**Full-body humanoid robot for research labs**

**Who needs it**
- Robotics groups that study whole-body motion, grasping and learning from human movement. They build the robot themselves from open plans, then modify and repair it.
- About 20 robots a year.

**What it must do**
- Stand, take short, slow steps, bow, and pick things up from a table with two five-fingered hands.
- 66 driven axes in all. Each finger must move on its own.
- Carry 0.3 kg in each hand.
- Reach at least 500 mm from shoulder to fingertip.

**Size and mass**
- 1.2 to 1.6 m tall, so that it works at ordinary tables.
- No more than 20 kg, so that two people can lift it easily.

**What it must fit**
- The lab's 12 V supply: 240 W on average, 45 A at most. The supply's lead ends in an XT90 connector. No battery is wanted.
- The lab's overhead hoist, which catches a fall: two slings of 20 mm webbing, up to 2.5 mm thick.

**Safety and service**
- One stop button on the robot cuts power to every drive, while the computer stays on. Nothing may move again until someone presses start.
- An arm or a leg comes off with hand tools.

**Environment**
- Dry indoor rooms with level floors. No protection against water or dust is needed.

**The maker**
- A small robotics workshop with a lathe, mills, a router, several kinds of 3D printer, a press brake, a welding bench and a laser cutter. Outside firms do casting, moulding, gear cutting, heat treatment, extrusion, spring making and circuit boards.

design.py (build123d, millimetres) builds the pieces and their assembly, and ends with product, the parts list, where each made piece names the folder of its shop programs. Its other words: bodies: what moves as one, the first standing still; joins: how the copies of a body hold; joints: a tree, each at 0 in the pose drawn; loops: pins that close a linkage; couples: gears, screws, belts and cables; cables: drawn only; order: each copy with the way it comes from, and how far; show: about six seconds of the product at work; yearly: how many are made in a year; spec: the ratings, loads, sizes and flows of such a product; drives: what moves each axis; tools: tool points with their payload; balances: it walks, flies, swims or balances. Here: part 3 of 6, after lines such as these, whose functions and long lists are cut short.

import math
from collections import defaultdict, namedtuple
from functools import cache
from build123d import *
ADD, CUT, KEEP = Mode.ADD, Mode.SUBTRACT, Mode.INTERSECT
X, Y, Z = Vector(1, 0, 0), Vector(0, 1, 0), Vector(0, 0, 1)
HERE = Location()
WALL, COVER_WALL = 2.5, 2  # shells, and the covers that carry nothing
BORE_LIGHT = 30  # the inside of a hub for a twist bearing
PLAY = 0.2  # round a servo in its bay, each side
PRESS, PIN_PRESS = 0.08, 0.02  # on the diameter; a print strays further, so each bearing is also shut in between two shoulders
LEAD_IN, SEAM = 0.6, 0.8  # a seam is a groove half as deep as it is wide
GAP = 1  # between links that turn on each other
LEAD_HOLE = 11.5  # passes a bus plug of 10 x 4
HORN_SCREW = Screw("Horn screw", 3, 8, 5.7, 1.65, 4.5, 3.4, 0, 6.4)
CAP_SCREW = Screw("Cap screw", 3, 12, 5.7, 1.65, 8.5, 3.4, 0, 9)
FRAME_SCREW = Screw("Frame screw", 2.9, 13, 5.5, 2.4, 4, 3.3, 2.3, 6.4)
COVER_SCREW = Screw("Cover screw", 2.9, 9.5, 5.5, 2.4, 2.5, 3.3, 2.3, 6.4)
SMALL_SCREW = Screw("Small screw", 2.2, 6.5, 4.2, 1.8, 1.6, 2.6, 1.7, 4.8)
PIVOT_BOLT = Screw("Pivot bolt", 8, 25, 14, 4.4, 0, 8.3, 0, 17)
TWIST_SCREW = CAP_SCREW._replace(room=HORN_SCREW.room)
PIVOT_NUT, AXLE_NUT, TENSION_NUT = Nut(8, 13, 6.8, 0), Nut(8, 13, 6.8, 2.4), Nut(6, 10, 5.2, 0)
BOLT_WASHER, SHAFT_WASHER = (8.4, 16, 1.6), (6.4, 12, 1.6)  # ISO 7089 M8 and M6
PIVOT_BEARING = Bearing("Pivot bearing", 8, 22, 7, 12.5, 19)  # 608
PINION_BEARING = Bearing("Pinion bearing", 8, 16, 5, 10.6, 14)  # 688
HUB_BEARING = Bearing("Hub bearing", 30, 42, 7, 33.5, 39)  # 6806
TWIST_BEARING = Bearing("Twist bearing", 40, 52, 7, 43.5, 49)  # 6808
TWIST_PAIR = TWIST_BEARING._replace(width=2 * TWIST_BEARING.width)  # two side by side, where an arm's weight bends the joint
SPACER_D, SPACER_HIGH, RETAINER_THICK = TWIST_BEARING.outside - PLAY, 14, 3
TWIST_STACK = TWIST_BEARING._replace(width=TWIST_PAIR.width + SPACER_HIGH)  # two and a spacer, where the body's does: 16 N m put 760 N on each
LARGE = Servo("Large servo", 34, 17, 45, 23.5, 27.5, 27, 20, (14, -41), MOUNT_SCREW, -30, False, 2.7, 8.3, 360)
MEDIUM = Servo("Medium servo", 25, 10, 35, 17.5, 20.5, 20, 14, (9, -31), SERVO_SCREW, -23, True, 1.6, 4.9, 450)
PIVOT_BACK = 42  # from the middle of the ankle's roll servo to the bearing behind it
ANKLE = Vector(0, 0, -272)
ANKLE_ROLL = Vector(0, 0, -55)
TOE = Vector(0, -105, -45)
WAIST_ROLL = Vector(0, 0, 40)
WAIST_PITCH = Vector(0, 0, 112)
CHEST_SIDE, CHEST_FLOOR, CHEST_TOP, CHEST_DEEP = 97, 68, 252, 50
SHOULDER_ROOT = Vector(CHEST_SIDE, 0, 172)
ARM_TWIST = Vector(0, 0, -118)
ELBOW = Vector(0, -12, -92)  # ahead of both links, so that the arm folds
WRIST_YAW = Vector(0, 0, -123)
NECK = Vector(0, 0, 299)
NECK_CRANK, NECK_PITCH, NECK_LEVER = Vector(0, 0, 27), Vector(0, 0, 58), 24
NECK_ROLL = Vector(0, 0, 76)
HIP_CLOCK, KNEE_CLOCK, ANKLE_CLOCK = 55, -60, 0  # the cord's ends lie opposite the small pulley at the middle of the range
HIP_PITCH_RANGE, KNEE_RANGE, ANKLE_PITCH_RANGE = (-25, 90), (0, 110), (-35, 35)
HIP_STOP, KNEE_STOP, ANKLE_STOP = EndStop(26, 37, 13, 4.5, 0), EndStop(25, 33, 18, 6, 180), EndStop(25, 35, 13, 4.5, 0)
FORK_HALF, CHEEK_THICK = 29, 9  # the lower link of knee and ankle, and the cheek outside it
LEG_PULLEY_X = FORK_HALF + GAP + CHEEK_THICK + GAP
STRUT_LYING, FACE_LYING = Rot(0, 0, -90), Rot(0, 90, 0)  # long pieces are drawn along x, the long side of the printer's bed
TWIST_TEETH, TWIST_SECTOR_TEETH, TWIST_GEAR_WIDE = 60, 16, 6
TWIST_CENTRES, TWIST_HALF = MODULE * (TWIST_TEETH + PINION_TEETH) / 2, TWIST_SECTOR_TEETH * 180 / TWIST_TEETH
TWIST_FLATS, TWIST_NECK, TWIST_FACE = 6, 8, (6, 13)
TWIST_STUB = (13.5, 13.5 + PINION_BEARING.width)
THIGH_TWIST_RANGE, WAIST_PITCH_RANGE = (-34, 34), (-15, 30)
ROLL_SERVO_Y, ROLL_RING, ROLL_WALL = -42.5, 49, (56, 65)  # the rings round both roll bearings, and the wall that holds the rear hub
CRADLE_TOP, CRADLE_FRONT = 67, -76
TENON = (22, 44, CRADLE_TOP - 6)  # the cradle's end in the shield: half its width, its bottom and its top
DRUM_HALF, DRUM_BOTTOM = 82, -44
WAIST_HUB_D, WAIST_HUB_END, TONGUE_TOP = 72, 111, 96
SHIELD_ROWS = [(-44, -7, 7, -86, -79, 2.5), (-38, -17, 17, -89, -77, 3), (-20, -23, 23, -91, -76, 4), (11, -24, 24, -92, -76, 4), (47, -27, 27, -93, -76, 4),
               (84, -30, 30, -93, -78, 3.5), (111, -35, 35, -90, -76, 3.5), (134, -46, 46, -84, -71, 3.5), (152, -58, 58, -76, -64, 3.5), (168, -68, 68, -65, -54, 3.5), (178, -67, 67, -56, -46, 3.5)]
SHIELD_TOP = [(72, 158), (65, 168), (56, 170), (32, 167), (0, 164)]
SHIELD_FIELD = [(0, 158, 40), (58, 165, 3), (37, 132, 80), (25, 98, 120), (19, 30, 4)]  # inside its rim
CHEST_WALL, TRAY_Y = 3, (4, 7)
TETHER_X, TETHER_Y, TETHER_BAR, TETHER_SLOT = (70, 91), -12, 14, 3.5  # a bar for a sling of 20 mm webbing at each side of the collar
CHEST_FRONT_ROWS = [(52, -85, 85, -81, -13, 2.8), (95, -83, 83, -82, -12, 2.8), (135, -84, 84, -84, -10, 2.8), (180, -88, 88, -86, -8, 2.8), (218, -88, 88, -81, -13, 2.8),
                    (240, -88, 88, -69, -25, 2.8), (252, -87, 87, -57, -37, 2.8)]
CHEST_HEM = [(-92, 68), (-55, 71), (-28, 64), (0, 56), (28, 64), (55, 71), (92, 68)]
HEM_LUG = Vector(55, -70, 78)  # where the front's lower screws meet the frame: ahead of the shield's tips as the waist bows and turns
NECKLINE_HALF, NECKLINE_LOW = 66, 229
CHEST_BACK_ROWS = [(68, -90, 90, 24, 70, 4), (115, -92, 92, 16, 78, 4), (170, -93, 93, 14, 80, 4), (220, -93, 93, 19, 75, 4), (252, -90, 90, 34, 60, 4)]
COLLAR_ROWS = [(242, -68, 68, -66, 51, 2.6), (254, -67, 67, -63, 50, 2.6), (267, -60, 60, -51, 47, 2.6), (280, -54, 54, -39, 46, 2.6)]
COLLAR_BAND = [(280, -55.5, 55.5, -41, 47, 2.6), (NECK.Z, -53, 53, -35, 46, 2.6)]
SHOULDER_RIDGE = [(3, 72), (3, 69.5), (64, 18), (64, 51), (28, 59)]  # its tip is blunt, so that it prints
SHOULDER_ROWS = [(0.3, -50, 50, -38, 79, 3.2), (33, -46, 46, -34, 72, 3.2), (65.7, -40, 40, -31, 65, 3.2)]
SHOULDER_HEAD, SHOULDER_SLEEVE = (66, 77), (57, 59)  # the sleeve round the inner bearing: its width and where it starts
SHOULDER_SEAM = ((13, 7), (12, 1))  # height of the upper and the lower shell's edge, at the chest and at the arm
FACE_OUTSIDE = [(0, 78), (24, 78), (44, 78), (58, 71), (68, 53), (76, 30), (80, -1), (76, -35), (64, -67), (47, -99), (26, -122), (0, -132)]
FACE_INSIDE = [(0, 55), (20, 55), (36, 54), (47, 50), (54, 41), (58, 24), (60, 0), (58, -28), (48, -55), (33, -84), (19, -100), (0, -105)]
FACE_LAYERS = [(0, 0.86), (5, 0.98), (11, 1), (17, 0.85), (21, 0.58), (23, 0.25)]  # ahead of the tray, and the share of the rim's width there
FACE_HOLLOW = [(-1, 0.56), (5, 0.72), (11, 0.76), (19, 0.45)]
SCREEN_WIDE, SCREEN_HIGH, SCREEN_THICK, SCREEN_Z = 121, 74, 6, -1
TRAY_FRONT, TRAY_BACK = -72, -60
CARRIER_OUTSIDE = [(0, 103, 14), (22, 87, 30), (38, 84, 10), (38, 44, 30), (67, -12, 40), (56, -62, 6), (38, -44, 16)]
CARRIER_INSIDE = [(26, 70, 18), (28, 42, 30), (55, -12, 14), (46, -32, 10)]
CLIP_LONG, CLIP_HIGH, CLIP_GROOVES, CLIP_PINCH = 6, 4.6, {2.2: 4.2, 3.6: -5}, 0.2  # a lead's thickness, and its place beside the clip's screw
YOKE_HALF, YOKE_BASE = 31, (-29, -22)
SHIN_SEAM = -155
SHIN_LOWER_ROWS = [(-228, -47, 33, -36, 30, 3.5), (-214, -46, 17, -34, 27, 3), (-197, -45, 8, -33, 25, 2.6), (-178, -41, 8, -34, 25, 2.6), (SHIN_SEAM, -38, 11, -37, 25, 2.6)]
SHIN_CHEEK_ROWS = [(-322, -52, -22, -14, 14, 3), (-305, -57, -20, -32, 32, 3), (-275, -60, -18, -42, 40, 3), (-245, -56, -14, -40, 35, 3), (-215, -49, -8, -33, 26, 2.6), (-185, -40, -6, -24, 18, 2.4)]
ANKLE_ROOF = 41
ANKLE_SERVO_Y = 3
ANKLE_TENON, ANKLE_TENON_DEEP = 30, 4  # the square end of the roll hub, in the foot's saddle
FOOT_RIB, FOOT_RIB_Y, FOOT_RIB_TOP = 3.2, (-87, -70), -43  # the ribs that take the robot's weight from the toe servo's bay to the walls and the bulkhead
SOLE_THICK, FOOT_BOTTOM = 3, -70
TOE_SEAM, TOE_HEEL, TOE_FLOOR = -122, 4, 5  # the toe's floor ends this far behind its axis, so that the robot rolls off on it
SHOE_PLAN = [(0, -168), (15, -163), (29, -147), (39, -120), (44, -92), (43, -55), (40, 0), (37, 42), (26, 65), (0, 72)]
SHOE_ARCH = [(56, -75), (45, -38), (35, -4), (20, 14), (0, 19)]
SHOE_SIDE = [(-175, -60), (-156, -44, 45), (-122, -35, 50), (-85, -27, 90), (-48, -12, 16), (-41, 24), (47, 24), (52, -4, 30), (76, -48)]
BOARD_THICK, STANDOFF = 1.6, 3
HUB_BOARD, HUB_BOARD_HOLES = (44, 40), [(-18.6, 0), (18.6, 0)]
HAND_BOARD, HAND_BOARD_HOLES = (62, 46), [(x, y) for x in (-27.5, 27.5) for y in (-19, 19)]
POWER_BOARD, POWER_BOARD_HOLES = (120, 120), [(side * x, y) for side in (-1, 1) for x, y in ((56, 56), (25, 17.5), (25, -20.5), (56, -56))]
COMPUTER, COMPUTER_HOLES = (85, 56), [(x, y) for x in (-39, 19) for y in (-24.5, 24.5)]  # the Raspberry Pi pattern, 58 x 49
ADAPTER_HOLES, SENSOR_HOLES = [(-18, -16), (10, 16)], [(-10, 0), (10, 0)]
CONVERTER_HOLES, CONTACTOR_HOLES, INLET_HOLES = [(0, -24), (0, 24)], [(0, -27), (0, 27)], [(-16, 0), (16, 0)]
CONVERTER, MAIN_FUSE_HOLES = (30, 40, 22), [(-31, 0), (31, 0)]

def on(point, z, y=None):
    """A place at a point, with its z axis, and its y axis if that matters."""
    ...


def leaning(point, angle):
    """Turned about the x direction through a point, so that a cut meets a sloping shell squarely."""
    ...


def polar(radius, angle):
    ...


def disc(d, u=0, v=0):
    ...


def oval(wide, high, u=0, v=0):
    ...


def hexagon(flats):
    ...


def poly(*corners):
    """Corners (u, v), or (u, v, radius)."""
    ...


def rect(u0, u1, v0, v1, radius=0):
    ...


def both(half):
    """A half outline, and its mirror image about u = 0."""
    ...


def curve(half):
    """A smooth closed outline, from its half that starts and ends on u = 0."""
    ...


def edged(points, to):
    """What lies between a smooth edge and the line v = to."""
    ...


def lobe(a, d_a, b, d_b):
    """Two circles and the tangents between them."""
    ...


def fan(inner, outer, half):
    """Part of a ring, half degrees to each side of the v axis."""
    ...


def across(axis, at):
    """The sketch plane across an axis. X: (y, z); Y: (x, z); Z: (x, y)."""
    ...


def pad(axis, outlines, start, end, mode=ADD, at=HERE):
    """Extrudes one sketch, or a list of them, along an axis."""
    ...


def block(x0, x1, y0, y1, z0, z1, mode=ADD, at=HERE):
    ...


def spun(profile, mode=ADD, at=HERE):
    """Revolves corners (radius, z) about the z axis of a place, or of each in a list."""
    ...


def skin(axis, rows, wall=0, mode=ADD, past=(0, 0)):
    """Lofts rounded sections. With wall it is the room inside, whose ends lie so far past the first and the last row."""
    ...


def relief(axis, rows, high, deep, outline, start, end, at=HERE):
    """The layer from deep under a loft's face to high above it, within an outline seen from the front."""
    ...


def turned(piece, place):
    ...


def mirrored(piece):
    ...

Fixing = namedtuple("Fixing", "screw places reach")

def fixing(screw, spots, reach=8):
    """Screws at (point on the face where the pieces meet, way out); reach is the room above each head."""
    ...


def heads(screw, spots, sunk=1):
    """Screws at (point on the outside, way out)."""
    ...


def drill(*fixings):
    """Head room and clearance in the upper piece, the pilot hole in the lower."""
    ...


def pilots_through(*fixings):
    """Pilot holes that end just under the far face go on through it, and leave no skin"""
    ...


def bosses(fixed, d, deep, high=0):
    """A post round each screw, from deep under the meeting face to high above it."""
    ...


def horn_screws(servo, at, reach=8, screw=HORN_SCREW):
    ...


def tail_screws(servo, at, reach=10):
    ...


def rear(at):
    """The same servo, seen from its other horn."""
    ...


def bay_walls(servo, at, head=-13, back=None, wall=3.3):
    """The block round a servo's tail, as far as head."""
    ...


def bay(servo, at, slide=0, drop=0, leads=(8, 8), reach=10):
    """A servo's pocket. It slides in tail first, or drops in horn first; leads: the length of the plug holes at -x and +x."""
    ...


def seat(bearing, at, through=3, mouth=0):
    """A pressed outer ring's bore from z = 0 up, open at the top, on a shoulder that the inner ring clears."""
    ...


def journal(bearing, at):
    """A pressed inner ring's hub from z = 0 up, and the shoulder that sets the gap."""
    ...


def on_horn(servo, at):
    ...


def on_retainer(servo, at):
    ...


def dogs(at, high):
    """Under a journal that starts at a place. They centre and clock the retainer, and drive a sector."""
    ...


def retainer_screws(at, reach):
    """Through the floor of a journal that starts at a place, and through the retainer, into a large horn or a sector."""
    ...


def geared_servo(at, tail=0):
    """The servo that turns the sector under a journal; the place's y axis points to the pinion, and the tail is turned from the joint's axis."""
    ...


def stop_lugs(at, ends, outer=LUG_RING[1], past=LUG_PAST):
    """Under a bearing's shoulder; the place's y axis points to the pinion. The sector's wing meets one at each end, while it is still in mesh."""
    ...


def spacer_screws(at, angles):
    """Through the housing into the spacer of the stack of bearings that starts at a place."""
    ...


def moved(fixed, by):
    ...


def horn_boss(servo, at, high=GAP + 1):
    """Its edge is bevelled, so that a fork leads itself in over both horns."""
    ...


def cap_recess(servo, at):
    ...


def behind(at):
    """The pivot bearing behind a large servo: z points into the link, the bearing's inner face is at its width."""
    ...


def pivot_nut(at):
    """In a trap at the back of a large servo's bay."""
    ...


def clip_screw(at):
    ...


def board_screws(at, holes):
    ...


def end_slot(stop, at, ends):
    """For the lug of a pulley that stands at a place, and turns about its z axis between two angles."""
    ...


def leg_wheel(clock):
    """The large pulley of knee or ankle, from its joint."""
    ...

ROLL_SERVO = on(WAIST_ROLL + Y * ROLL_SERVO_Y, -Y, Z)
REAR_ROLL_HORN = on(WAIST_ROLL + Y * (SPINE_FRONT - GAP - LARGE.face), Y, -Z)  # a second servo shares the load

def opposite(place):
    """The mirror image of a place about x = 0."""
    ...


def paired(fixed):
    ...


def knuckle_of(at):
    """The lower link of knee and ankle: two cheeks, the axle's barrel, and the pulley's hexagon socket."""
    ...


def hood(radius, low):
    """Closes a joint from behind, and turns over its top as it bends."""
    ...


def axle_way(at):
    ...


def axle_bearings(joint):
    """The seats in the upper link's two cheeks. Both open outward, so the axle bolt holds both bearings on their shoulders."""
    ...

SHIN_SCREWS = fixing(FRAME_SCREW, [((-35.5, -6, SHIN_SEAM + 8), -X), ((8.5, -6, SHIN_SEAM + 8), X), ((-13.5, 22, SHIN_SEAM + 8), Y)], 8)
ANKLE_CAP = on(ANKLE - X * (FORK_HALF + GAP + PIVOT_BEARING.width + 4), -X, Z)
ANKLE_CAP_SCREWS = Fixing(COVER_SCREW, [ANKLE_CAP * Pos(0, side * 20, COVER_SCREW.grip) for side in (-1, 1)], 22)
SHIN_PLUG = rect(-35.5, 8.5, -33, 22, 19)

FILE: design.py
@cache
def make_left_shin():
    """The shin's lower half, which flares into the ankle's fork."""
    roof, outer, inner = ANKLE.Z + ANKLE_ROOF, LEG_PULLEY_X - GAP, -FORK_HALF - GAP
    with BuildPart() as part:
        skin("Z", SHIN_LOWER_ROWS)
        skin("Z", SHIN_CHEEK_ROWS)
        block(inner, 60, -60, 60, -340, roof, CUT)
        pad("X", poly((-37, roof), (-37, roof + 6, 2), (-26, roof + 13), (24, roof + 13), (32, roof + 6, 2), (32, roof)), inner - 4, outer)
        pad("X", poly((-37, roof), (-32, ANKLE.Z - 32, 28), (32, ANKLE.Z - 32, 28), (32, roof)), outer - CHEEK_THICK, outer)
        pad("Z", SHIN_PLUG, SHIN_SEAM - 0.5, SHIN_SEAM + 15)
        chamfer(part.faces().sort_by(Axis.Z)[-1].edges(), 1)
        skin("Z", SHIN_LOWER_ROWS[2:-1], 4.5, CUT, (29, 13))
        pad("Z", rect(-26, -1, -24, 13, 10), SHIN_SEAM - 12, SHIN_SEAM + 16, CUT)
        pad("X", [Pos(0, ANKLE.Z) * Rot(0, 0, side * 90) * fan(16, 34, 58) for side in (-1, 1)], inner - 7, inner, CUT)  # pockets in the cheek
        pad("X", rect(-15, 15, ANKLE.Z - 44, ANKLE.Z - 33, 4), inner - 18, inner, CUT)
        hub, end = axle_bearings(ANKLE)
        seat(HUB_BEARING, hub)
        seat(PIVOT_BEARING, end, 2, 4)
        end_slot(ANKLE_STOP, Pos(ANKLE) * leg_wheel(ANKLE_CLOCK), ANKLE_PITCH_RANGE)
        spun([(0, 0), (28, 0), (30, 22), (0, 22)], CUT, ANKLE_CAP)
        pad("Y", disc(12, -14, roof + 26), 0, 40, CUT)  # leads
        drill(SHIN_SCREWS, ANKLE_CAP_SCREWS)
    return part.part


def make_right_shin():
    return mirrored(make_left_shin())


def make_ankle_cap():
    """A lid over the axle's nut, on two posts; z = 0 is the floor of the shin's recess."""
    screws = moved(ANKLE_CAP_SCREWS, ANKLE_CAP.inverse())
    with BuildPart() as part:
        spun([(0, 19), (26.5, 19), (26.5, 15), (28.6, 15), (28.6, 21.5, 3), (0, 21.5)])
        bosses(screws, 10, 0, 20)
        drill(screws)
    return part.part


# ================================================================ ankle block, foot and toe
ANKLE_ROLL_SERVO = on(ANKLE_ROLL + Y * ANKLE_SERVO_Y, -Y, -Z)
FOOT_HORN = Pos(-ANKLE_ROLL) * ANKLE_ROLL_SERVO
ANKLE_FRONT = ANKLE_SERVO_Y - LARGE.face - HUB_BEARING.width
FOOT_FRONT, FOOT_BACK = ANKLE_FRONT - GAP, ANKLE_SERVO_Y + PIVOT_BACK  # the ankle block rolls between these
ANKLE_HUB_LONG = HUB_BEARING.width + GAP + ANKLE_TENON_DEEP
FOOT_CAP = FOOT_HORN * Pos(0, 0, ANKLE_HUB_LONG)
FOOT_SCREWS = Fixing(COVER_SCREW, [on_horn(LARGE, FOOT_CAP) * Pos(*polar(LARGE.circle / 2, 90 * k), COVER_SCREW.grip) for k in range(4)], 3)
FOOT_CAP_SCREW = Fixing(FRAME_SCREW, [on_horn(LARGE, FOOT_CAP) * Pos(0, 0, CAP_SCREW.grip)], 3)
TOE_HORN = on((0, 0, 0), X, -Y)
TOE_SERVO = Pos(TOE) * TOE_HORN

@cache
def make_left_ankle_block():
    front, post = ANKLE_FRONT, BOLT_WASHER[2] - PIVOT_BACK
    with BuildPart() as part:
        pad("X", poly((front - 3, -29), (front - 3, -4, 3), (-12, 12), (14, 6), (12, -29)), -FORK_HALF, FORK_HALF)
        pad("X", rect(-40, 40, -6.5, 20), 8 - FORK_HALF, FORK_HALF - 8, CUT)
        hood(37, -29)
        bay_walls(LARGE, ANKLE_ROLL_SERVO, 12, 32.5, 3.8)
        spun([(0, post), (9, post), (12, -32), (0, -32)], ADD, ANKLE_ROLL_SERVO)  # the pivot bolt clamps 9 mm of it
        pad("Z", disc(ROLL_RING), LARGE.half - 2, LARGE.face + HUB_BEARING.width, ADD, ANKLE_ROLL_SERVO)  # the foot's front bearing: 340 N at toe-off
        block(-20, 20, front, front + 8, -42, -28)
        block(-22, 22, front, 28, -10, -6)
        pad("Y", rect(-22, 22, -27, -5), front - 4, front - 1, CUT)  # for the panel
        knuckle_of(HERE)
        bay(LARGE, ANKLE_ROLL_SERVO, slide=10, leads=(0, 13), reach=14)
        seat(HUB_BEARING, on_horn(LARGE, ANKLE_ROLL_SERVO), 1)
        pad("X", rect(ANKLE_SERVO_Y - LEAD_HOLE / 2, ANKLE_SERVO_Y + LEAD_HOLE / 2, -40, -25), -FORK_HALF - 1, -LARGE.width / 2, CUT)  # the plug goes in from the side, and its lead leaves below
        axle_way(HERE)
        pad("Z", disc(PIVOT_BOLT.clear), post, -LARGE.half, CUT, ANKLE_ROLL_SERVO)
        pad("Z", hexagon(PIVOT_NUT.flats + 0.3), 0, PIVOT_NUT.high + 1, CUT, pivot_nut(ANKLE_ROLL_SERVO))
    return part.part


def make_right_ankle_block():
    return mirrored(make_left_ankle_block())


def make_ankle_hub():
    """Runs in the ankle block's bearing, so that the horn gives torque only. z = 0 is the horn's face."""
    r, half, shoulder, own = (HUB_BEARING.bore + PRESS) / 2, ANKLE_TENON / 2, HUB_BEARING.width + GAP, on_horn(LARGE, FOOT_HORN).inverse()
    with BuildPart() as part:
        pad("Z", disc(HUB_BEARING.ring), HUB_BEARING.width, shoulder)
        pad("Z", rect(-half, half, -half, half, 3), shoulder, ANKLE_HUB_LONG)
        pad("Z", rect(-half, half, -half, half, 3), HUB_BEARING.width, ANKLE_HUB_LONG, KEEP)
        spun([(0, 0), (r - LEAD_IN, 0), (r, LEAD_IN), (r, HUB_BEARING.width), (0, HUB_BEARING.width)])
        drill(horn_screws(LARGE, Pos(0, 0, -LARGE.face)), moved(FOOT_SCREWS, own), moved(FOOT_CAP_SCREW, own))
    return part.part


ANKLE_PANEL = on((0, ANKLE_FRONT - 1, -16.5), -Y, Z)


def make_ankle_panel():
    """Covers the roll servo's screws, and is held by double-sided tape."""
    with BuildPart() as part:
        pad("Z", rect(-21.7, 21.7, -10.2, 10.2, 1), 0, 1.6)
    return part.part


def shoe(wall=0):
    """The outside that foot and toe share; with wall, the room inside it, less two bulkheads."""
    with BuildPart() as part:
        pad("Z", curve([(x * (1 - wall / 42), y * (1 - wall / 70)) for x, y in SHOE_PLAN]), FOOT_BOTTOM + wall, 22)
        pad("Y", edged(both([(x * (1 - wall / 42), z - wall) for x, z in SHOE_ARCH]), -90), -180, 80, KEEP)
        pad("X", poly(*((y * (1 - wall / 70) if y > 0 else y, z - wall * 1.2, *radius) for y, z, *radius in SHOE_SIDE), (76, -80), (-175, -80)), -60, 60, KEEP)
        if wall:
            pad("X", [rect(FOOT_FRONT - 5, FOOT_FRONT, -80, 30), rect(FOOT_BACK, FOOT_BACK + 5, -80, 30), rect(-60, FOOT_FRONT - 1, -20, 30), rect(FOOT_BACK + 1, 60, -18, 30)], -60, 60, CUT)
    return part.part


def foot_ribs():
    with BuildPart() as part:
        for y in FOOT_RIB_Y:
            block(-50, 50, y, y + FOOT_RIB, FOOT_BOTTOM, FOOT_RIB_TOP)
        for side in (-1, 1):
            pad("Z", lobe((side * 18, FOOT_RIB_Y[1]), FOOT_RIB, (side * 30, FOOT_FRONT - 3), FOOT_RIB), FOOT_BOTTOM, FOOT_RIB_TOP)
        add(shoe(), mode=KEEP)
    return part.part


@cache
def make_left_foot():
    with BuildPart() as part:
        add(shoe())
        add(shoe(3), mode=CUT)
        block(-60, 60, -180, TOE_SEAM + 2, -80, 0, CUT)
        pad("X", poly((FOOT_FRONT, 40), (FOOT_FRONT, -30, 10), (FOOT_BACK, -30, 10), (FOOT_BACK, 40)), -60, 60, CUT)
        pad("Z", poly((-32, -130), (32, -130), (32, -53, 18), (-32, -53, 18)), FOOT_BOTTOM + 6, 40, CUT)  # the window in the instep
        pad("Y", rect(-27, 27, FOOT_BOTTOM + 7, -26, 10), FOOT_FRONT - 6, FOOT_BACK + 6, CUT)
        bay_walls(MEDIUM, TOE_SERVO, 2)
        block(-MEDIUM.face + 0.3, MEDIUM.face - 0.3, TOE.Y, FOOT_RIB_Y[1] + FOOT_RIB, FOOT_BOTTOM + 2, TOE.Z - 12)
        add(foot_ribs())
        block(-32, 32, TOE_SEAM, TOE.Y + TOE_HEEL + 2 * GAP, -80, FOOT_BOTTOM + TOE_FLOOR + 2, CUT)  # for the toe's floor
        pad("X", poly((TOE_SEAM, FOOT_BOTTOM), (TOE_SEAM, FOOT_BOTTOM + 8), (TOE.Y - 4, FOOT_BOTTOM)), -60, 60, CUT)  # clears the ground as the heel rises
        bay(MEDIUM, TOE_SERVO, slide=15, leads=(1, 5), reach=30)
        pad("X", disc(21, TOE.Y, TOE.Z - 1), -60, 60, CUT)  # for the key to the toe's horn screws
        pad("Y", disc(32), FOOT_FRONT - ANKLE_TENON_DEEP - HORN_SCREW.grip - 1, FOOT_FRONT)
        pad("Y", disc(32), FOOT_BACK, FOOT_BACK + 10)
        saddle = ANKLE_TENON / 2 + PLAY / 2
        pad("Y", poly(*both([(saddle, -ANKLE_TENON / 2), (saddle, 12), (saddle + 2, 24)])), FOOT_FRONT - ANKLE_TENON_DEEP, FOOT_FRONT + 1, CUT)  # the foot stands under the hub's tenon
        cap_recess(LARGE, FOOT_CAP)
        seat(PIVOT_BEARING, behind(FOOT_HORN), 30)
        pad("X", disc(2.5, -91, -50), -50, -36, CUT)
        pad("X", disc(8, 0, -43), -53, -36)  # the peg that leads the toe's cable in
        pad("X", [disc(4.5, 0, -43), disc(LEAD_HOLE, 12, -43)], -54, -30, CUT)  # its plug goes through the hole behind
        pad("X", rect(0, 12, -44.3, -41.7), -54, -30, CUT)  # and the lead is drawn into the peg along this slit
        drill(FOOT_SCREWS, FOOT_CAP_SCREW)
    return part.part


def make_right_foot():
    return mirrored(make_left_foot())


def make_toe():
    seam = TOE_SEAM - TOE.Y - GAP
    with BuildPart() as part:
        add(Pos(-TOE) * shoe())
        block(-60, 60, seam, 200, -40, 90, CUT)
        fillet([edge for edge in part.edges().filter_by(GeomType.BSPLINE) if min((edge @ 0).Z, (edge @ 1).Z) > FOOT_BOTTOM - TOE.Z + 1], 7)
        for side in (-1, 1):
            pad("X", poly((seam, -2), (seam - 12, 14), (seam, 14)), side * 31, side * 60, CUT)  # clears the foot as it lifts
            pad("X", poly((-22, -21), (TOE_HEEL - 3, -21), (15, -12, 10), (13, 14, 12), (-12, 14, 10), (-22, -4)), side * (MEDIUM.face + GAP), side * 31)
        pad("Z", rect(-31, 31, seam - 4, TOE_HEEL, 3), FOOT_BOTTOM - TOE.Z, FOOT_BOTTOM - TOE.Z + TOE_FLOOR)
        for at in (TOE_HORN, rear(TOE_HORN)):
            horn_boss(MEDIUM, at)
            drill(horn_screws(MEDIUM, at))
        pad("X", disc(37), -MEDIUM.face + 0.5, MEDIUM.face - 0.5, CUT)
        for side in (-1, 1):  # pockets under the sole
            pad("X", poly((-54, -26), (-54, -12, 4), (-42, -2, 8), (-22, 4, 2), (-22, -26)), side * 2, side * 13, CUT)
            pad("X", poly((-42, -26), (-42, -8, 4), (-22, -1, 2), (-22, -26)), side * 15.5, side * 24, CUT)
        pad("Y", disc(2.5, 0, -16), -70, -59, CUT)
    return part.part


SOLE_OUTLINE = both([(41, TOE.Y + TOE_HEEL + 2 * GAP, 3), (42, -80, 60), (39, 0, 200), (34, 56, 24), (14, 69, 8)])
TOE_SOLE_OUTLINE = both([(31, TOE_HEEL, 3), (31, -32, 20), (26, -45, 30), (9, -59, 14)])


def make_sole():
    with BuildPart() as part:
        pad("Z", poly(*SOLE_OUTLINE), 0, SOLE_THICK)
    return part.part


def make_toe_sole():
    with BuildPart() as part:
        pad("Z", poly(*TOE_SOLE_OUTLINE), 0, SOLE_THICK)
    return part.part


# ================================================================ waist: the cradle and shield roll, the drum yaws, the chest pitches
ROLL_HORN = Pos(-WAIST_ROLL) * ROLL_SERVO
REAR_ROLL_SERVO = Pos(-WAIST_ROLL) * REAR_ROLL_HORN
YAW_SERVO = on((0, 0, DRUM_BOTTOM + TWIST_STACK.width + RETAINER_THICK + LARGE.face), -Z, Y)
YAW_SPACER_SCREWS = spacer_screws(on_retainer(LARGE, YAW_SERVO), (90, 270))
PITCH_BEARING = on((DRUM_HALF - TWIST_BEARING.width, 0, 0), X, Y)  # in each end of the drum
PITCH_SERVO = geared_servo(PITCH_BEARING, -90)  # tail up: the chest's weight presses it into its bay
PITCH_RISE = TWIST_FACE[0] - PLAY  # it slides in so far off its place, and then goes onto the pinion's hexagon
SHIELD_CAP = ROLL_HORN * Pos(0, 0, HUB_BEARING.width + GAP)
SHIELD_CAP_SCREW = Fixing(FRAME_SCREW, [on_horn(LARGE, SHIELD_CAP) * Pos(0, 0, CAP_SCREW.grip)], 3)
SHIELD_SCREWS = paired(fixing(FRAME_SCREW, [((TENON[0], -68, 52), X)]))
WAIST_HEADS = paired(heads(COVER_SCREW, [((76, -43.5, -17), -Y)], 1.5))
HUB_SCREWS = paired(fixing(COVER_SCREW, [((CHEST_SIDE - CHEST_WALL, y, z), X) for y, z in ((-20, 76), (20, 76), (-20, 89), (20, 89))]))


def make_waist_cradle():
    yaw = Pos(WAIST_PITCH) * YAW_SERVO
    with BuildPart() as part:
        pad("Y", poly(*both([(14, 30, 3), (14, 46, 8), (21, 56), (21, CRADLE_TOP)])), CRADLE_FRONT + 16, 0)
        pad("Y", rect(-TENON[0], *TENON, 3), CRADLE_FRONT, CRADLE_FRONT + 18)
        chamfer(part.faces().sort_by(Axis.Y)[0].edges(), 1)
        pad("Z", disc(56), CRADLE_TOP - 5, CRADLE_TOP)
        block(-17, 17, -2, 26, 47, CRADLE_TOP - 2)
        pad("Z", [rect(side * 7.5, side * 14, LARGE.mount[1] - 6, LARGE.mount[1] + 6) for side in (-1, 1)], 30, CRADLE_TOP)  # beside the ways to the yaw servo's screws
        bay_walls(LARGE, REAR_ROLL_SERVO, -4)
        pad("Z", disc(ROLL_RING), LARGE.half - 2, LARGE.face + HUB_BEARING.width, ADD, REAR_ROLL_SERVO)
        journal(TWIST_STACK, on_retainer(LARGE, yaw))
        dogs(on_retainer(LARGE, yaw), RETAINER_THICK)
        bay(LARGE, REAR_ROLL_SERVO, slide=10)
        seat(HUB_BEARING, on_horn(LARGE, REAR_ROLL_SERVO), 1)
        pad("Z", rect(-10, 10, -56, -14, 4), 28, CRADLE_TOP - 5, CUT)
        pad("Z", disc(BORE_LIGHT), CRADLE_TOP + 2, yaw.position.Z - LARGE.face - TWIST_SCREW.grip, CUT)
        pad("Y", rect(-10, 10, TENON[1] + 3.5, TENON[2] - 3.5, 2), CRADLE_FRONT, CRADLE_FRONT + 16, CUT)
        block(-11.5, 11.5, -11, 0, 0, 45, CUT)  # for the key to the yaw horn
        drill(retainer_screws(on_retainer(LARGE, yaw), 50), tail_screws(LARGE, yaw, 75), SHIELD_SCREWS)
    return part.part


def make_waist_shield():
    """The front cheek of the roll fork: its hub runs in the pelvis, and the cradle's end is a tenon in its socket."""
    back = ROLL_SERVO_Y - LARGE.face - HUB_BEARING.width - GAP
    with BuildPart() as part:
        skin("Z", SHIELD_ROWS)
        add(relief("Z", SHIELD_ROWS, 1.2, 1, poly(*both(SHIELD_FIELD)), -100, -40))
        skin("Z", [(z, x0 + 2, x1 - 2, y0 + 3, y1 + 22, 3) for z, x0, x1, y0, y1, _ in SHIELD_ROWS[5:9]], 0, CUT, (10, 0))  # hollow behind
        pad("Y", edged(both(SHIELD_TOP), 200), -100, -20, CUT, leaning((0, -66, 168), -30))
        block(-40, 40, back, -60, -50, 70, CUT)
        pad("X", poly((back - 4, 36), (-61, 40, 3), (-61, CRADLE_TOP - 2, 3), (back - 4, CRADLE_TOP)), -26, 26)
        block(-TENON[0] - PLAY, TENON[0] + PLAY, CRADLE_FRONT - GAP, -60, TENON[1] - PLAY, TENON[2] + PLAY, CUT)
        journal(HUB_BEARING, on_horn(LARGE, ROLL_HORN))
        pad("Y", disc(44), -100, -90.5, CUT)
        cap_recess(LARGE, SHIELD_CAP)
        pad("Y", lobe((0, -25), 3, (0, -36), 3), -100, -70, CUT)
        pad("Y", [disc(3.5, side * 13, 24) for side in (-1, 1)], -100, -70, CUT)
        drill(horn_screws(LARGE, ROLL_HORN, 12), SHIELD_SCREWS, SHIELD_CAP_SCREW)
    return turned(part.part, FACE_LYING)


def make_waist_drum():
    with BuildPart() as part:
        pad("X", poly((-28, DRUM_BOTTOM, 8), (28, DRUM_BOTTOM, 8), (42, -26, 10), (42, 6), (-36, 6), (-44, -7), (-44, -12), (-42, -26, 10)), -DRUM_HALF, DRUM_HALF)
        pad("X", poly((-27, DRUM_BOTTOM + 3, 6), (27, DRUM_BOTTOM + 3, 6), (39, -25, 8), (39, 7), (-32, 7), (-32, 4), (-39, -6), (-39, -25, 8)), 4 - DRUM_HALF, DRUM_HALF - 4, CUT)
        pad("X", poly((40, 5), (42, 5), (40, 36, 40), (22, 62), (20.3, 61), (38, 35.5, 38)), -DRUM_HALF, DRUM_HALF)  # the back wall, which hides the leads
        pad("Z", disc(60), DRUM_BOTTOM, YAW_SERVO.position.Z - LARGE.half)
        bay_walls(LARGE, YAW_SERVO, 22)
        block(-20.5, 20.5, -48.5, -20, -20, -10)
        pad("X", poly(*both([(28, DRUM_BOTTOM + 1), (40, -27), (40, -23)])), -5.5, 5.5)  # round the spacer's screws
        for side, turn in ((1, lambda place: place), (-1, opposite)):  # a servo and a pair of gears behind each hub
            servo, horn, stub = turn(PITCH_SERVO), on_horn(MEDIUM, PITCH_SERVO).position.X, PITCH_BEARING.position.X - RETAINER_THICK + 0.5
            pad("X", lobe((0, 0), 59, (TWIST_CENTRES, 0), 28), side * stub, side * DRUM_HALF)
            pad("X", rect(39, TWIST_CENTRES + 15.5, -14, 14, 4), side * (horn - 1), side * DRUM_HALF)  # the hood over the pinion
            bay_walls(MEDIUM, servo, 14, wall=2.8)
            block(side * 18, side * (horn - 0.3), TWIST_CENTRES - 15.5, TWIST_CENTRES - 12, DRUM_BOTTOM + 1, 0)  # stands the bay on the floor
            bay(MEDIUM, servo, slide=35, drop=PITCH_RISE, leads=(0, 0))
            pad("Y", disc(LEAD_HOLE, side * (horn - MEDIUM.face), -MEDIUM.socket), 0, TWIST_CENTRES, CUT)
            pad("Z", lobe((0, 0), MEDIUM.horn + 1.5, (0, 45), MEDIUM.horn + 1.5), -2 * MEDIUM.face - PITCH_RISE - 0.3, 0.3, CUT, on_horn(MEDIUM, servo))  # the horns' way
            pad("Z", disc(MEDIUM.horn + 1.5), 0, TWIST_FACE[1] + 0.5, CUT, on_horn(MEDIUM, servo))
            seat(TWIST_BEARING, turn(PITCH_BEARING))
            stop_lugs(turn(PITCH_BEARING), [side * end for end in WAIST_PITCH_RANGE])
            seat(PINION_BEARING, on_horn(MEDIUM, servo) * on((0, 0, TWIST_STUB[1]), -Z), 5)
        bay(LARGE, YAW_SERVO, slide=30, reach=35)
        seat(TWIST_STACK, on_retainer(LARGE, YAW_SERVO), RETAINER_THICK + LARGE.face - LARGE.half)
        bosses(WAIST_HEADS, 8, 8, 2)
        drill(YAW_SPACER_SCREWS, WAIST_HEADS)
        pad("Z", disc(LEAD_HOLE, -46, 11), DRUM_BOTTOM, DRUM_BOTTOM + 12, CUT)  # the roll servos' leads
    return part.part


def make_waist_hub():
    """A fluted drum on a leg, whose tongue goes up inside the chest."""
    inner, r = DRUM_HALF + 2 * GAP, WAIST_HUB_D / 2
    with BuildPart() as part:
        spun([(0, inner), (r - 1, inner), (r, inner + 2), (r, WAIST_HUB_END - 2), (r - 2, WAIST_HUB_END), (0, WAIST_HUB_END)], ADD, on((0, 0, 0), X))
        pad("X", [disc(13, *polar(r + 2, 22.5 + 45 * k)) for k in range(8)], inner + 4, WAIST_HUB_END, CUT)
        pad("X", poly(*both([(26, 20), (13, 46, 20), (13, CHEST_FLOOR)])), inner, CHEST_SIDE)
        pad("X", rect(-28, 28, CHEST_FLOOR - 1, TONGUE_TOP, 4), inner, CHEST_SIDE - CHEST_WALL)
        pad("X", poly(*both([(13, 31, 3), (7, 46, 10), (7, CHEST_FLOOR + 4), (13, CHEST_FLOOR + 6, 2), (13, TONGUE_TOP - 4, 3)])), inner, inner + 6, CUT)
        spun([(0, inner + 13), (26, inner + 13), (28.5, WAIST_HUB_END + 1), (0, WAIST_HUB_END + 1)], CUT, on((0, 0, 0), X))
        for side in (-1, 1):
            pad("Y", disc(2.5, 93, 0), side * (r - 4), side * r, CUT)
        journal(TWIST_BEARING, PITCH_BEARING)
        dogs(PITCH_BEARING, RETAINER_THICK + TWIST_GEAR_WIDE)
        pad("Z", disc(BORE_LIGHT), TWIST_SCREW.grip - RETAINER_THICK, 30, CUT, PITCH_BEARING)
        drill(HUB_SCREWS, retainer_screws(PITCH_BEARING, 8))
    return part.part


# ================================================================ chest, about the waist's pitch axis
NECK_SERVO = on(NECK - Z * (TWIST_BEARING.width + MEDIUM.face), Z, -Y)
FRONT_SCREWS = fixing(COVER_SCREW, [((x, -CHEST_DEEP - 10, 180), -Y) for x in (-69, 69)], 30)
HEM_SCREWS = paired(fixing(COVER_SCREW, [(HEM_LUG, -Y)], 30))
BACK_SCREWS = fixing(COVER_SCREW, [((x, CHEST_DEEP + 6, z), Y) for x in (-76, 76) for z in (108, 228)], 30)
COLLAR_SCREWS = fixing(FRAME_SCREW, [((side * 6, -52, CHEST_TOP + 6), -Y) for side in (-1, 1)], 20)
COLLAR_EAR_SCREWS = fixing(FRAME_SCREW, [((side * 57, 14, CHEST_TOP), Z) for side in (-1, 1)], 50)
COLLAR_HEADS = paired(heads(SMALL_SCREW, [((4.5, -35.5, NECK.Z - 5), -Y), ((45, -21, NECK.Z - 6), (1, -1, 0))], 0.5))
MOUNT_SCREWS = fixing(FRAME_SCREW, [((0, y, z), X) for y in (-36, 36) for z in (-10, 44)], 6)
SHOULDER_SCREWS = paired(moved(MOUNT_SCREWS, Pos(SHOULDER_ROOT)))
POWER_BOARD_AT = on((0, TRAY_Y[0] - STANDOFF, 160), -Y, Z)
COMPUTER_AT = on((-20, TRAY_Y[1] + STANDOFF, 200), Y, Z)
ADAPTER_AT = on((-45, TRAY_Y[1] + STANDOFF, 135), Y, Z)
LOGIC_CONVERTER_AT = on((56, TRAY_Y[1] + STANDOFF, 210), Y, X)
CONTACTOR_AT = on((48, TRAY_Y[1] + 2 * STANDOFF, 158), Y, Z)
MAIN_FUSE_AT = on((33, TRAY_Y[1] + 2 * STANDOFF, 108), Y, Z)
STOP_AT, START_AT, FUSE_AT, INLET_AT = (on((0, y, z), Y, Z) for y, z in ((80, 165), (78, 200), (79, 133), (78, 105)))
CHEST_BOARDS = [("Power board", POWER_BOARD_AT, POWER_BOARD_HOLES), ("Computer", COMPUTER_AT, COMPUTER_HOLES), ("Bus adapter", ADAPTER_AT, ADAPTER_HOLES), ("Logic converter", LOGIC_CONVERTER_AT, CONVERTER_HOLES)]
CONTACTOR_SCREWS = Fixing(COVER_SCREW, [CONTACTOR_AT * Pos(*hole, COVER_SCREW.grip) for hole in CONTACTOR_HOLES], 3)
MAIN_FUSE_SCREWS = Fixing(COVER_SCREW, [MAIN_FUSE_AT * Pos(*hole, COVER_SCREW.grip) for hole in MAIN_FUSE_HOLES], 3)
INLET_SCREWS = Fixing(COVER_SCREW, [INLET_AT * Pos(*hole, COVER_SCREW.grip) for hole in INLET_HOLES], 3)


def make_chest_frame():
    inside, bar = CHEST_SIDE - CHEST_WALL, (TETHER_Y, CHEST_TOP - TETHER_BAR / 2)
    sling = lobe(bar, TETHER_BAR + 2 * TETHER_SLOT, (TETHER_Y, CHEST_TOP), TETHER_BAR + 2 * TETHER_SLOT) - rect(TETHER_Y - TETHER_BAR / 2, TETHER_Y + TETHER_BAR / 2, bar[1], CHEST_TOP + 20) - disc(TETHER_BAR, *bar)
    hem_arm = [(HEM_LUG.X, HEM_LUG.Y + 1), (HEM_LUG.X + 6, HEM_LUG.Y + 1), (76, -CHEST_DEEP), (inside, -CHEST_DEEP), (inside, 4 - CHEST_DEEP), (70, 4 - CHEST_DEEP), (HEM_LUG.X, HEM_LUG.Y + 8)]
    with BuildPart() as part:
        pad("Y", poly(*both([(CHEST_SIDE, CHEST_FLOOR), (CHEST_SIDE, CHEST_TOP, 5)])), -CHEST_DEEP, CHEST_DEEP)
        pad("Y", rect(-inside, inside, CHEST_FLOOR - 1, CHEST_TOP - CHEST_WALL), -CHEST_DEEP, CHEST_DEEP, CUT)
        pad("Y", poly(*both([(inside - 10, CHEST_FLOOR + 4), (inside - 10, TONGUE_TOP + 2), (inside, TONGUE_TOP + 2), (inside, CHEST_TOP - 1)])), *TRAY_Y)  # the board tray
        pad("Y", [rect(-78, 78, 78, 98, 6), rect(-30, 30, 232, 244, 5), rect(-20, 20, 118, 168, 6), rect(-50, 12, 197, 218, 6), rect(-18, 12, 174, 190, 4), rect(-86, -68, 124, 182, 6), rect(68, 86, 124, 182, 6)], 0, 10, CUT)  # leads and air
        block(-inside, inside, -CHEST_DEEP, 3 - CHEST_DEEP, NECKLINE_LOW - 8, CHEST_TOP - 1)
        for side in (-1, 1):
            pad("Y", rect(side * 62, side * inside, 175, 185), -CHEST_DEEP, 4 - CHEST_DEEP)
            pad("Z", poly(*((side * x, y) for x, y in hem_arm)), HEM_LUG.Z - 5, HEM_LUG.Z + 5)
            block(side * 76, side * inside, -CHEST_DEEP, 2.5 - CHEST_DEEP, CHEST_FLOOR + 5, CHEST_TOP - 1)
            pad("Y", rect(side * 89, side * 93, 192, CHEST_TOP - 6, 1.5), -CHEST_DEEP, 3 - CHEST_DEEP, CUT)  # the slit beside the shoulder
            pad("Y", [rect(side * 71, side * inside, z - 5, z + 5) for z in (108, 228)], CHEST_DEEP - 4, CHEST_DEEP)
            pad("X", rect(-24, 24, SHOULDER_ROOT.Z - 12, SHOULDER_ROOT.Z + 44, 10), side * (inside - 3), side * (CHEST_SIDE + 1), CUT)  # the arm's leads
            pad("X", poly((TETHER_Y - 18, CHEST_TOP), (TETHER_Y - 18, CHEST_TOP - 22, 10), (TRAY_Y[1], CHEST_TOP - 22), (TRAY_Y[1], CHEST_TOP)), side * (TETHER_X[0] - 5), side * inside)
            pad("X", sling, side * TETHER_X[0], side * TETHER_X[1], CUT)
        block(-12, 12, -52, -40, CHEST_TOP - 1, CHEST_TOP + 12)
        pad("Z", rect(-42, 42, -30, 36, 16), CHEST_TOP - CHEST_WALL - 2, CHEST_TOP + 1, CUT)
        bosses(FRONT_SCREWS, 9, 14)
        bosses(HEM_SCREWS, 9, 10)
        bosses(BACK_SCREWS, 9, 10)
        bosses(SHOULDER_SCREWS, 10, 12)
        bosses(COLLAR_EAR_SCREWS, 10, 12)
        for fixed in (CONTACTOR_SCREWS, MAIN_FUSE_SCREWS):
            bosses(fixed, 8, 2 * STANDOFF + 1)
        for _, at, holes in CHEST_BOARDS:
            bosses(board_screws(at, holes), 5.5, STANDOFF + 3)
        drill(FRONT_SCREWS, HEM_SCREWS, BACK_SCREWS, SHOULDER_SCREWS, COLLAR_SCREWS, COLLAR_EAR_SCREWS, HUB_SCREWS, CONTACTOR_SCREWS, MAIN_FUSE_SCREWS, *(board_screws(at, holes) for _, at, holes in CHEST_BOARDS))
        pilots_through(CONTACTOR_SCREWS, MAIN_FUSE_SCREWS)
    return part.part


def make_chest_front():
    square = leaning((0, -76, NECKLINE_LOW), -35)
    with BuildPart() as part:
        skin("Z", CHEST_FRONT_ROWS)
        skin("Z", CHEST_FRONT_ROWS, COVER_WALL, CUT, (1, -COVER_WALL))
        bosses(FRONT_SCREWS, 11, 0, 24)
        bosses(HEM_SCREWS, 11, 0, 14)
        skin("Z", [(z, x0 - 0.1, x1 + 0.1, y0 - 0.1, y1, full) for z, x0, x1, y0, y1, full in CHEST_FRONT_ROWS], 0, KEEP, (1, 1))
        add(relief("Z", CHEST_FRONT_ROWS, 1.2, 1, poly(*both([(0, NECKLINE_LOW - 7, 6), (NECKLINE_HALF - 2, CHEST_TOP - 1), (NECKLINE_HALF - 6, CHEST_TOP + 3), (0, CHEST_TOP + 3)])), -100, -CHEST_DEEP, square))  # the neckline's lip
        add(relief("Z", CHEST_FRONT_ROWS, 2, 0.4, rect(-0.5, 0.5, 182, NECKLINE_LOW - 8), -100, -CHEST_DEEP), mode=CUT)  # the seam below it
        block(-100, 100, -CHEST_DEEP, 0, 40, 260, CUT)
        pad("Y", edged(CHEST_HEM, 40), -100, -40, CUT)
        pad("Y", poly(*both([(0, NECKLINE_LOW, 20), (NECKLINE_HALF - 4, CHEST_TOP + 5), (NECKLINE_HALF - 4, CHEST_TOP + 40)])), -100, -50, CUT, square)
        pad("Y", disc(3, -7, 65), -100, -60, CUT)
        drill(FRONT_SCREWS, HEM_SCREWS)
    return part.part


def make_chest_back():
    with BuildPart() as part:
        skin("Z", CHEST_BACK_ROWS)
        skin("Z", CHEST_BACK_ROWS, COVER_WALL, CUT, (-COVER_WALL, -COVER_WALL))
        bosses(BACK_SCREWS, 11, 0, 22)
        skin("Z", [(z, x0 - 0.1, x1 + 0.1, y0, y1 + 0.1, full) for z, x0, x1, y0, y1, full in CHEST_BACK_ROWS], 0, KEEP, (1, 1))
        block(-100, 100, 0, CHEST_DEEP, 60, 260, CUT)
        pad("Z", disc(30), -4, 0, ADD, STOP_AT)
        pad("Z", disc(30), 0, 4, CUT, STOP_AT)
        pad("Z", disc(16.3), -10, 1, CUT, STOP_AT)
        for at in (START_AT, FUSE_AT):
            pad("Z", disc(22), -4, 0, ADD, at)
            pad("Z", disc(22), 0, 4, CUT, at)
            pad("Z", disc(12.3), -10, 1, CUT, at)
        pad("Z", rect(-24, 24, -11, 11, 4), -9, 0, ADD, INLET_AT)
        pad("Z", rect(-11.7, 11.7, -6.2, 6.2, 2), -10, 3, CUT, INLET_AT)
        pad("Y", [rect(x - 16, x + 16, z, z + 3, 1) for x in (-42, 42) for z in (124, 132, 140, 192, 200, 208)], 60, 90, CUT)  # vents
        drill(BACK_SCREWS, INLET_SCREWS)
        pilots_through(INLET_SCREWS)
    return part.part


def make_collar():
    with BuildPart() as part:
        skin("Z", COLLAR_ROWS)
        skin("Z", COLLAR_BAND)
        skin("Z", [*COLLAR_ROWS, (NECK.Z - 10, -54, 54, -37, 46, 2.6)], 3, CUT, (1, 0))
        block(-14, 14, -56, -50, CHEST_TOP - 3, CHEST_TOP + 9)
        for side in (-1, 1):
            pad("Y", poly((side * 45, CHEST_TOP), (side * 63.5, CHEST_TOP), (side * 63.5, NECK.Z - 5, 6), (side * 45, NECK.Z - 3)), 4, 24)  # ears
        bay_walls(MEDIUM, NECK_SERVO, 13, MEDIUM.half)
        block(-90, 90, -52, 70, 230, CHEST_TOP, CUT)
        pad("Y", edged([(-76, CHEST_TOP + 5), (0, CHEST_TOP - 8), (76, CHEST_TOP + 5)], 230), -90, -52, CUT)
        block(-12.2, 12.2, -52, -35, CHEST_TOP - 1, CHEST_TOP + 12.2, CUT)
        bay(MEDIUM, NECK_SERVO, drop=5)
        seat(TWIST_BEARING, on_horn(MEDIUM, NECK_SERVO), 1)
        pad("Y", oval(23, 17, 0, CHEST_TOP + 6), -80, -56, CUT)
        pad("Z", [Rot(0, 0, side * 100) * fan(30, 42, 16) for side in (-1, 1)], NECK.Z - 11, NECK.Z - 3, CUT)
        pad("Z", [disc(12, -33, 20), disc(3, -41, -8)], NECK.Z - 12, NECK.Z + 1, CUT)  # the head's leads, the aerial
        drill(COLLAR_SCREWS, COLLAR_EAR_SCREWS, COLLAR_HEADS)
    return part.part


# ================================================================ neck and head
CRANK_HORN = on((0, 0, 0), X, -Y)
NOD_SERVO = Pos(NECK_CRANK) * CRANK_HORN

HEAD_HORN = on((0, 0, 0), -Y, Z)
HEAD_SERVO = Pos(NECK_ROLL) * HEAD_HORN
POST_HALF, ROD_HALF, EAR_OUT = 9.5, 2.7, 18
ROD_LONG = NECK_PITCH.Z - NECK_CRANK.Z
TRAY_SCREWS = fixing(COVER_SCREW, [((x, TRAY_BACK, z), -Y) for x in (-52, 52) for z in (-11, 5)], 4)
FACE_SCREWS = fixing(FRAME_SCREW, [((x, TRAY_FRONT, z), Y) for x, z in ((-68, 20), (68, 20), (-67.5, -24), (67.5, -24))], 10)


def make_neck_turret():
    yaw = Pos(-NECK) * NECK_SERVO
    with BuildPart() as part:
        spun([(0, GAP), (29, GAP), (29, 8), (27, 10), (0, 10)])
        bay_walls(MEDIUM, NOD_SERVO, 4)
        block(-20, 20, -4, 30, 8, 14)
        pad("Y", poly(*both([(20, 8), (29, 14), (35, 46, 10), (33, 57, 6), (18, 62), (18, 42), (0, 42)])), 22, 38.5)  # the nape
        for side in (-1, 1):
            pad("X", poly((-8, 42), (-12, 77, 11), (14, 77, 12), (30, 60), (30, 42)), side * (POST_HALF + 0.3), side * EAR_OUT)
        journal(TWIST_BEARING, on_horn(MEDIUM, yaw))
        pad("Y", [poly((side * 21, 45), (side * 32, 45, 2), (side * 31, 55, 3), (side * 21, 58)) for side in (-1, 1)], 25, 40, CUT)
        bay(MEDIUM, NOD_SERVO, slide=20, leads=(0, 22), reach=22)
        pad("X", disc(5 - PIN_PRESS, 0, NECK_PITCH.Z), -20, 20, CUT)
        drill(horn_screws(MEDIUM, yaw, 50))
    return part.part


def make_neck_crank():
    with BuildPart() as part:
        for side in (-1, 1):
            pad("X", lobe((0, 0), 24, (-NECK_LEVER, 0), 11), side * (MEDIUM.face + GAP), side * (MEDIUM.face + HORN_SCREW.grip))
        pad("X", disc(10, -NECK_LEVER, 0), -MEDIUM.face - 2, MEDIUM.face + 2)
        pad("X", disc(13, -NECK_LEVER, 0), -12, 12)
        pad("X", disc(9.4, -NECK_LEVER, 0), -ROD_HALF - 0.3, ROD_HALF + 0.3, CUT)
        pad("X", poly((-NECK_LEVER, -1), (-NECK_LEVER - 9, 2), (-NECK_LEVER, 12), (-NECK_LEVER + 9, 2)), -ROD_HALF - 0.3, ROD_HALF + 0.3, CUT)
        pad("X", disc(3 - PIN_PRESS, -NECK_LEVER, 0), -9, 9, CUT)
        pad("X", disc(3.4, -NECK_LEVER, 0), 9, 30, CUT)
        for at in (CRANK_HORN, rear(CRANK_HORN)):
            horn_boss(MEDIUM, at)
            drill(horn_screws(MEDIUM, at))
    return part.part


def make_neck_rod():
    with BuildPart() as part:
        pad("X", [disc(8), disc(8, 0, ROD_LONG), rect(-2.5, 2.5, 0, ROD_LONG)], -ROD_HALF, ROD_HALF)
        pad("X", [disc(3.25), disc(3.25, 0, ROD_LONG)], -ROD_HALF, ROD_HALF, CUT)
    return part.part


def make_neck_post():
    with BuildPart() as part:
        pad("X", [lobe((0, 0), 18, (-NECK_LEVER, 0), 11), rect(-9, 9, 0, 39)], -POST_HALF, POST_HALF)
        pad("X", disc(10, -NECK_LEVER, 0), -15, 15)
        block(-ROD_HALF - 0.3, ROD_HALF + 0.3, -NECK_LEVER - 8, -NECK_LEVER + 8, -10, 10, CUT)
        bay_walls(MEDIUM, HEAD_SERVO, 0)
        bay(MEDIUM, HEAD_SERVO, slide=10)
        pad("X", disc(5.25), -12, 12, CUT)
        pad("X", disc(3 - PIN_PRESS, -NECK_LEVER, 0), -9, 9, CUT)
        pad("X", disc(3.4, -NECK_LEVER, 0), 9, 16, CUT)
    return part.part


def make_head_carrier():
    """A fork on the roll servo, the hoop at the back of the head, two ribs over the crown and two arms to the screen's tray."""
    cheek = MEDIUM.face + GAP
    with BuildPart() as part:
        pad("Y", poly(*both(CARRIER_OUTSIDE)), 37, 43)
        pad("Y", [poly(*both(CARRIER_INSIDE)), disc(3, 0, 96)], 33, 45, CUT)
        pad("Y", rect(-14, 14, -13, 26, 10), -cheek - 4, 43)
        block(-15, 15, -cheek, cheek, -14, 19, CUT)
        pad("X", rect(cheek + 5, 37, -14, 19), -15, 15, CUT)
        pad("Y", disc(22), cheek + 5, 44, CUT)
        pad("Y", rect(-54, 54, -13, 3), 37, 43)
        pad("Z", poly(*both([(50, TRAY_BACK), (50, TRAY_BACK + 12), (30, TRAY_BACK + 8), (10, TRAY_BACK + 16)])), 14, 22)
        pad("Y", rect(-11, 11, 14, 22), TRAY_BACK, -cheek - 1)
        for side in (-1, 1):
            pad("X", poly((TRAY_BACK, -18), (TRAY_BACK, 24), (TRAY_BACK + 14, 24), (TRAY_BACK + 28, -2, 16), (41, -2), (41, -14), (TRAY_BACK + 20, -18, 20)), side * 48.5, side * 55.5)
            pad("X", poly((41, 81), (-28, 80, 50), (TRAY_BACK + 3, 64, 22), (TRAY_BACK + 3, 20), (TRAY_BACK + 10, 20), (TRAY_BACK + 10, 59, 16), (-26, 72, 44), (41, 73)), side * 26, side * 32)
        for at in (HEAD_HORN, rear(HEAD_HORN)):
            horn_boss(MEDIUM, at)
            drill(horn_screws(MEDIUM, at, 24))
        drill(TRAY_SCREWS)
    return part.part


def make_screen_tray():
    with BuildPart() as part:
        pad("Y", poly(*both([(74, 40, 10), (84, 20, 30), (82, -14, 60), (73, -42, 8)])), TRAY_FRONT, TRAY_BACK)
        pad("Y", rect(-SCREEN_WIDE / 2 - PLAY, SCREEN_WIDE / 2 + PLAY, SCREEN_Z - SCREEN_HIGH / 2 - PLAY, SCREEN_Z + SCREEN_HIGH / 2 + PLAY, 2), TRAY_FRONT, TRAY_FRONT + SCREEN_THICK, CUT)
        pad("Y", [rect(-44, 44, -32, 11, 6), rect(-22, 22, 24, 33, 4)], TRAY_FRONT, TRAY_BACK, CUT)
        pad("Y", [rect(side * 64, side * 77, -17, 13, 4) for side in (-1, 1)], TRAY_FRONT + 3, TRAY_BACK, CUT)
        drill(FACE_SCREWS, TRAY_SCREWS)
    return part.part


def face_rim(layers):
    """A rounded oval rim with a flat brow."""
    def edge(near, far, share):
        return curve([tuple((a + b) / 2 + (a - b) / 2 * share for a, b in zip(p, q)) for p, q in zip(near, far)])
    with BuildPart() as part:
        loft([across("Y", TRAY_FRONT - y) * edge(FACE_OUTSIDE, FACE_INSIDE, share) for y, share in layers])
        loft([across("Y", TRAY_FRONT - y) * edge(FACE_INSIDE, FACE_OUTSIDE, share) for y, share in layers], mode=CUT)
    return part.part


def make_face_frame():
    """Hollow behind; its back holds the screen in the tray."""
    with BuildPart() as part:
        add(face_rim(FACE_LAYERS))
        add(face_rim(FACE_HOLLOW), mode=CUT)
        bosses(FACE_SCREWS, 7, FACE_HOLLOW[-1][0] + 1)
        pad("Y", [lobe((0, -118), 4.5, (0, -121), 4.5), disc(2.5, 0, 66), disc(2.5, 62, -63)], TRAY_FRONT - 30, TRAY_FRONT - 12, CUT)
        drill(FACE_SCREWS)
    return turned(part.part, FACE_LYING)


def board_of(size, holes):
    with BuildPart() as part:
        pad("Z", rect(-size[0] / 2, size[0] / 2, -size[1] / 2, size[1] / 2), 0, BOARD_THICK)
        pad("Z", [disc(2.7, *hole) for hole in holes], 0, BOARD_THICK, CUT)
    return part.part


def make_power_board():
    return board_of(POWER_BOARD, POWER_BOARD_HOLES)


def make_hand_board():
    return board_of(HAND_BOARD, HAND_BOARD_HOLES)


def make_hub_board():
    return board_of(HUB_BOARD, HUB_BOARD_HOLES)


# ================================================================ shoulder, about the pitch axis at the chest's side
SHOULDER_SERVO = on((SHOULDER_HEAD[1] - TWIST_PAIR.width - LARGE.face, 0, 0), X, -Z)
SHELL_POST = 30
MOUNT_CLIP = Pos(47, 0, 52)
UPPER_SHELL_SCREWS = fixing(COVER_SCREW, [((56, side * SHELL_POST, z), Y * side) for side in (-1, 1) for z in (19, 44)], 16)
LOWER_SHELL_SCREWS = fixing(COVER_SCREW, [((56, side * SHELL_POST, -6), Y * side) for side in (-1, 1)], 16)


def make_shoulder_mount():
    with BuildPart() as part:
        pad("X", rect(-42, 42, -22, 56, 10), 0, FRAME_SCREW.grip)
        pad("X", rect(-21, 21, -21, 49, 3), 0, SHOULDER_HEAD[0])
        pad("X", lobe((0, 0), 60, (0, 26), 50), *SHOULDER_HEAD)
        chamfer(part.faces().sort_by(Axis.X)[-1].edges(), 2)
        pad("X", disc(SHOULDER_SLEEVE[0]), SHOULDER_SLEEVE[1], SHOULDER_HEAD[0])
        bosses(UPPER_SHELL_SCREWS, 9, 11)
        bosses(LOWER_SHELL_SCREWS, 9, 11)
        bay(LARGE, SHOULDER_SERVO, drop=25, reach=20)
        seat(TWIST_PAIR, on_horn(LARGE, SHOULDER_SERVO), 1)
        pad("Y", rect(4, 16, -6, 36, 4), -22, 22, CUT)  # leads
        pad("X", [rect(side * 25, side * 39, -2, 36, 5) for side in (-1, 1)], 0, FRAME_SCREW.grip, CUT)
        block(-CLIP_LONG / 2, CLIP_LONG / 2, -8.5, 8.5, -4, 0, ADD, MOUNT_CLIP)
        drill(MOUNT_SCREWS, UPPER_SHELL_SCREWS, LOWER_SHELL_SCREWS, clip_screw(MOUNT_CLIP))
    return part.part


def shoulder_shell(screws, seam, away):
    end = SHOULDER_ROWS[-1][0]
    with BuildPart() as part:
        skin("X", SHOULDER_ROWS)
        skin("X", SHOULDER_ROWS, COVER_WALL, CUT, (1, -COVER_WALL))
        bosses(screws, 10, 0, 16)
        skin("X", [(x, y0 - 0.1, y1 + 0.1, z0 - 0.1, z1 + 0.1, full) for x, y0, y1, z0, z1, full in SHOULDER_ROWS], 0, KEEP, (1, 1))
        if away > 0:
            add(relief("X", SHOULDER_ROWS, 1.6, 1, poly(*SHOULDER_RIDGE), -60, 60))
        pad("Y", disc(2.5, 56, 57 if away > 0 else -14), -60, 60, CUT)
        pad("Y", poly((-1, seam[0]), (end + 1, seam[1]), (end + 1, -100 * away), (-1, -100 * away)), -60, 60, CUT)
        pad("X", rect(-21.3, 21.3, -15, 49.3), 50, end + 1, CUT)
        pad("X", lobe((0, 0), SHOULDER_SLEEVE[0] + 0.6, (0, 1), SHOULDER_SLEEVE[0] + 0.6), SHOULDER_SLEEVE[1] - 0.3, end + 1, CUT)
        if away > 0:
            pad("X", lobe((0, 46), LEAD_HOLE, (0, 55), LEAD_HOLE), 50, end + 1, CUT)  # the arm's leads
        drill(screws)
    return part.part


def make_upper_shoulder_shell():
    return shoulder_shell(UPPER_SHELL_SCREWS, SHOULDER_SEAM[0], 1)


def make_lower_shoulder_shell():
    return shoulder_shell(LOWER_SHELL_SCREWS, SHOULDER_SEAM[1], -1)


# ================================================================ arm
SPREAD_SERVO = on((0, 0, 0), -Y, Z)
CONVERTER_AT = Pos(-17, 2, 54) * Rot(0, 30, 0)
YOKE_CLIP = on((-8, MEDIUM.face + GAP + 5.5, 27), Y, Z)
YOKE_HEADS = heads(SMALL_SCREW, [((-21, -YOKE_HALF, -19), -Y)])
ARM_SERVO = on(ARM_TWIST + Z * (TWIST_BEARING.width + MEDIUM.face), -Z, Y)
ARM_BOARD_AT = on((-46 - STANDOFF, 0, -84), -X, -Y)
ELBOW_HORN = on((0, 0, 0), X, -Z)
ELBOW_SERVO = Pos(ELBOW) * ELBOW_HORN
FOREARM_SERVO = on((0, 0, -TWIST_BEARING.width - MEDIUM.face), Z, -Y)
WRIST_HORN = on((0, 0, 0), X, -Z)
WRIST_SERVO = Pos(WRIST_YAW) * WRIST_HORN
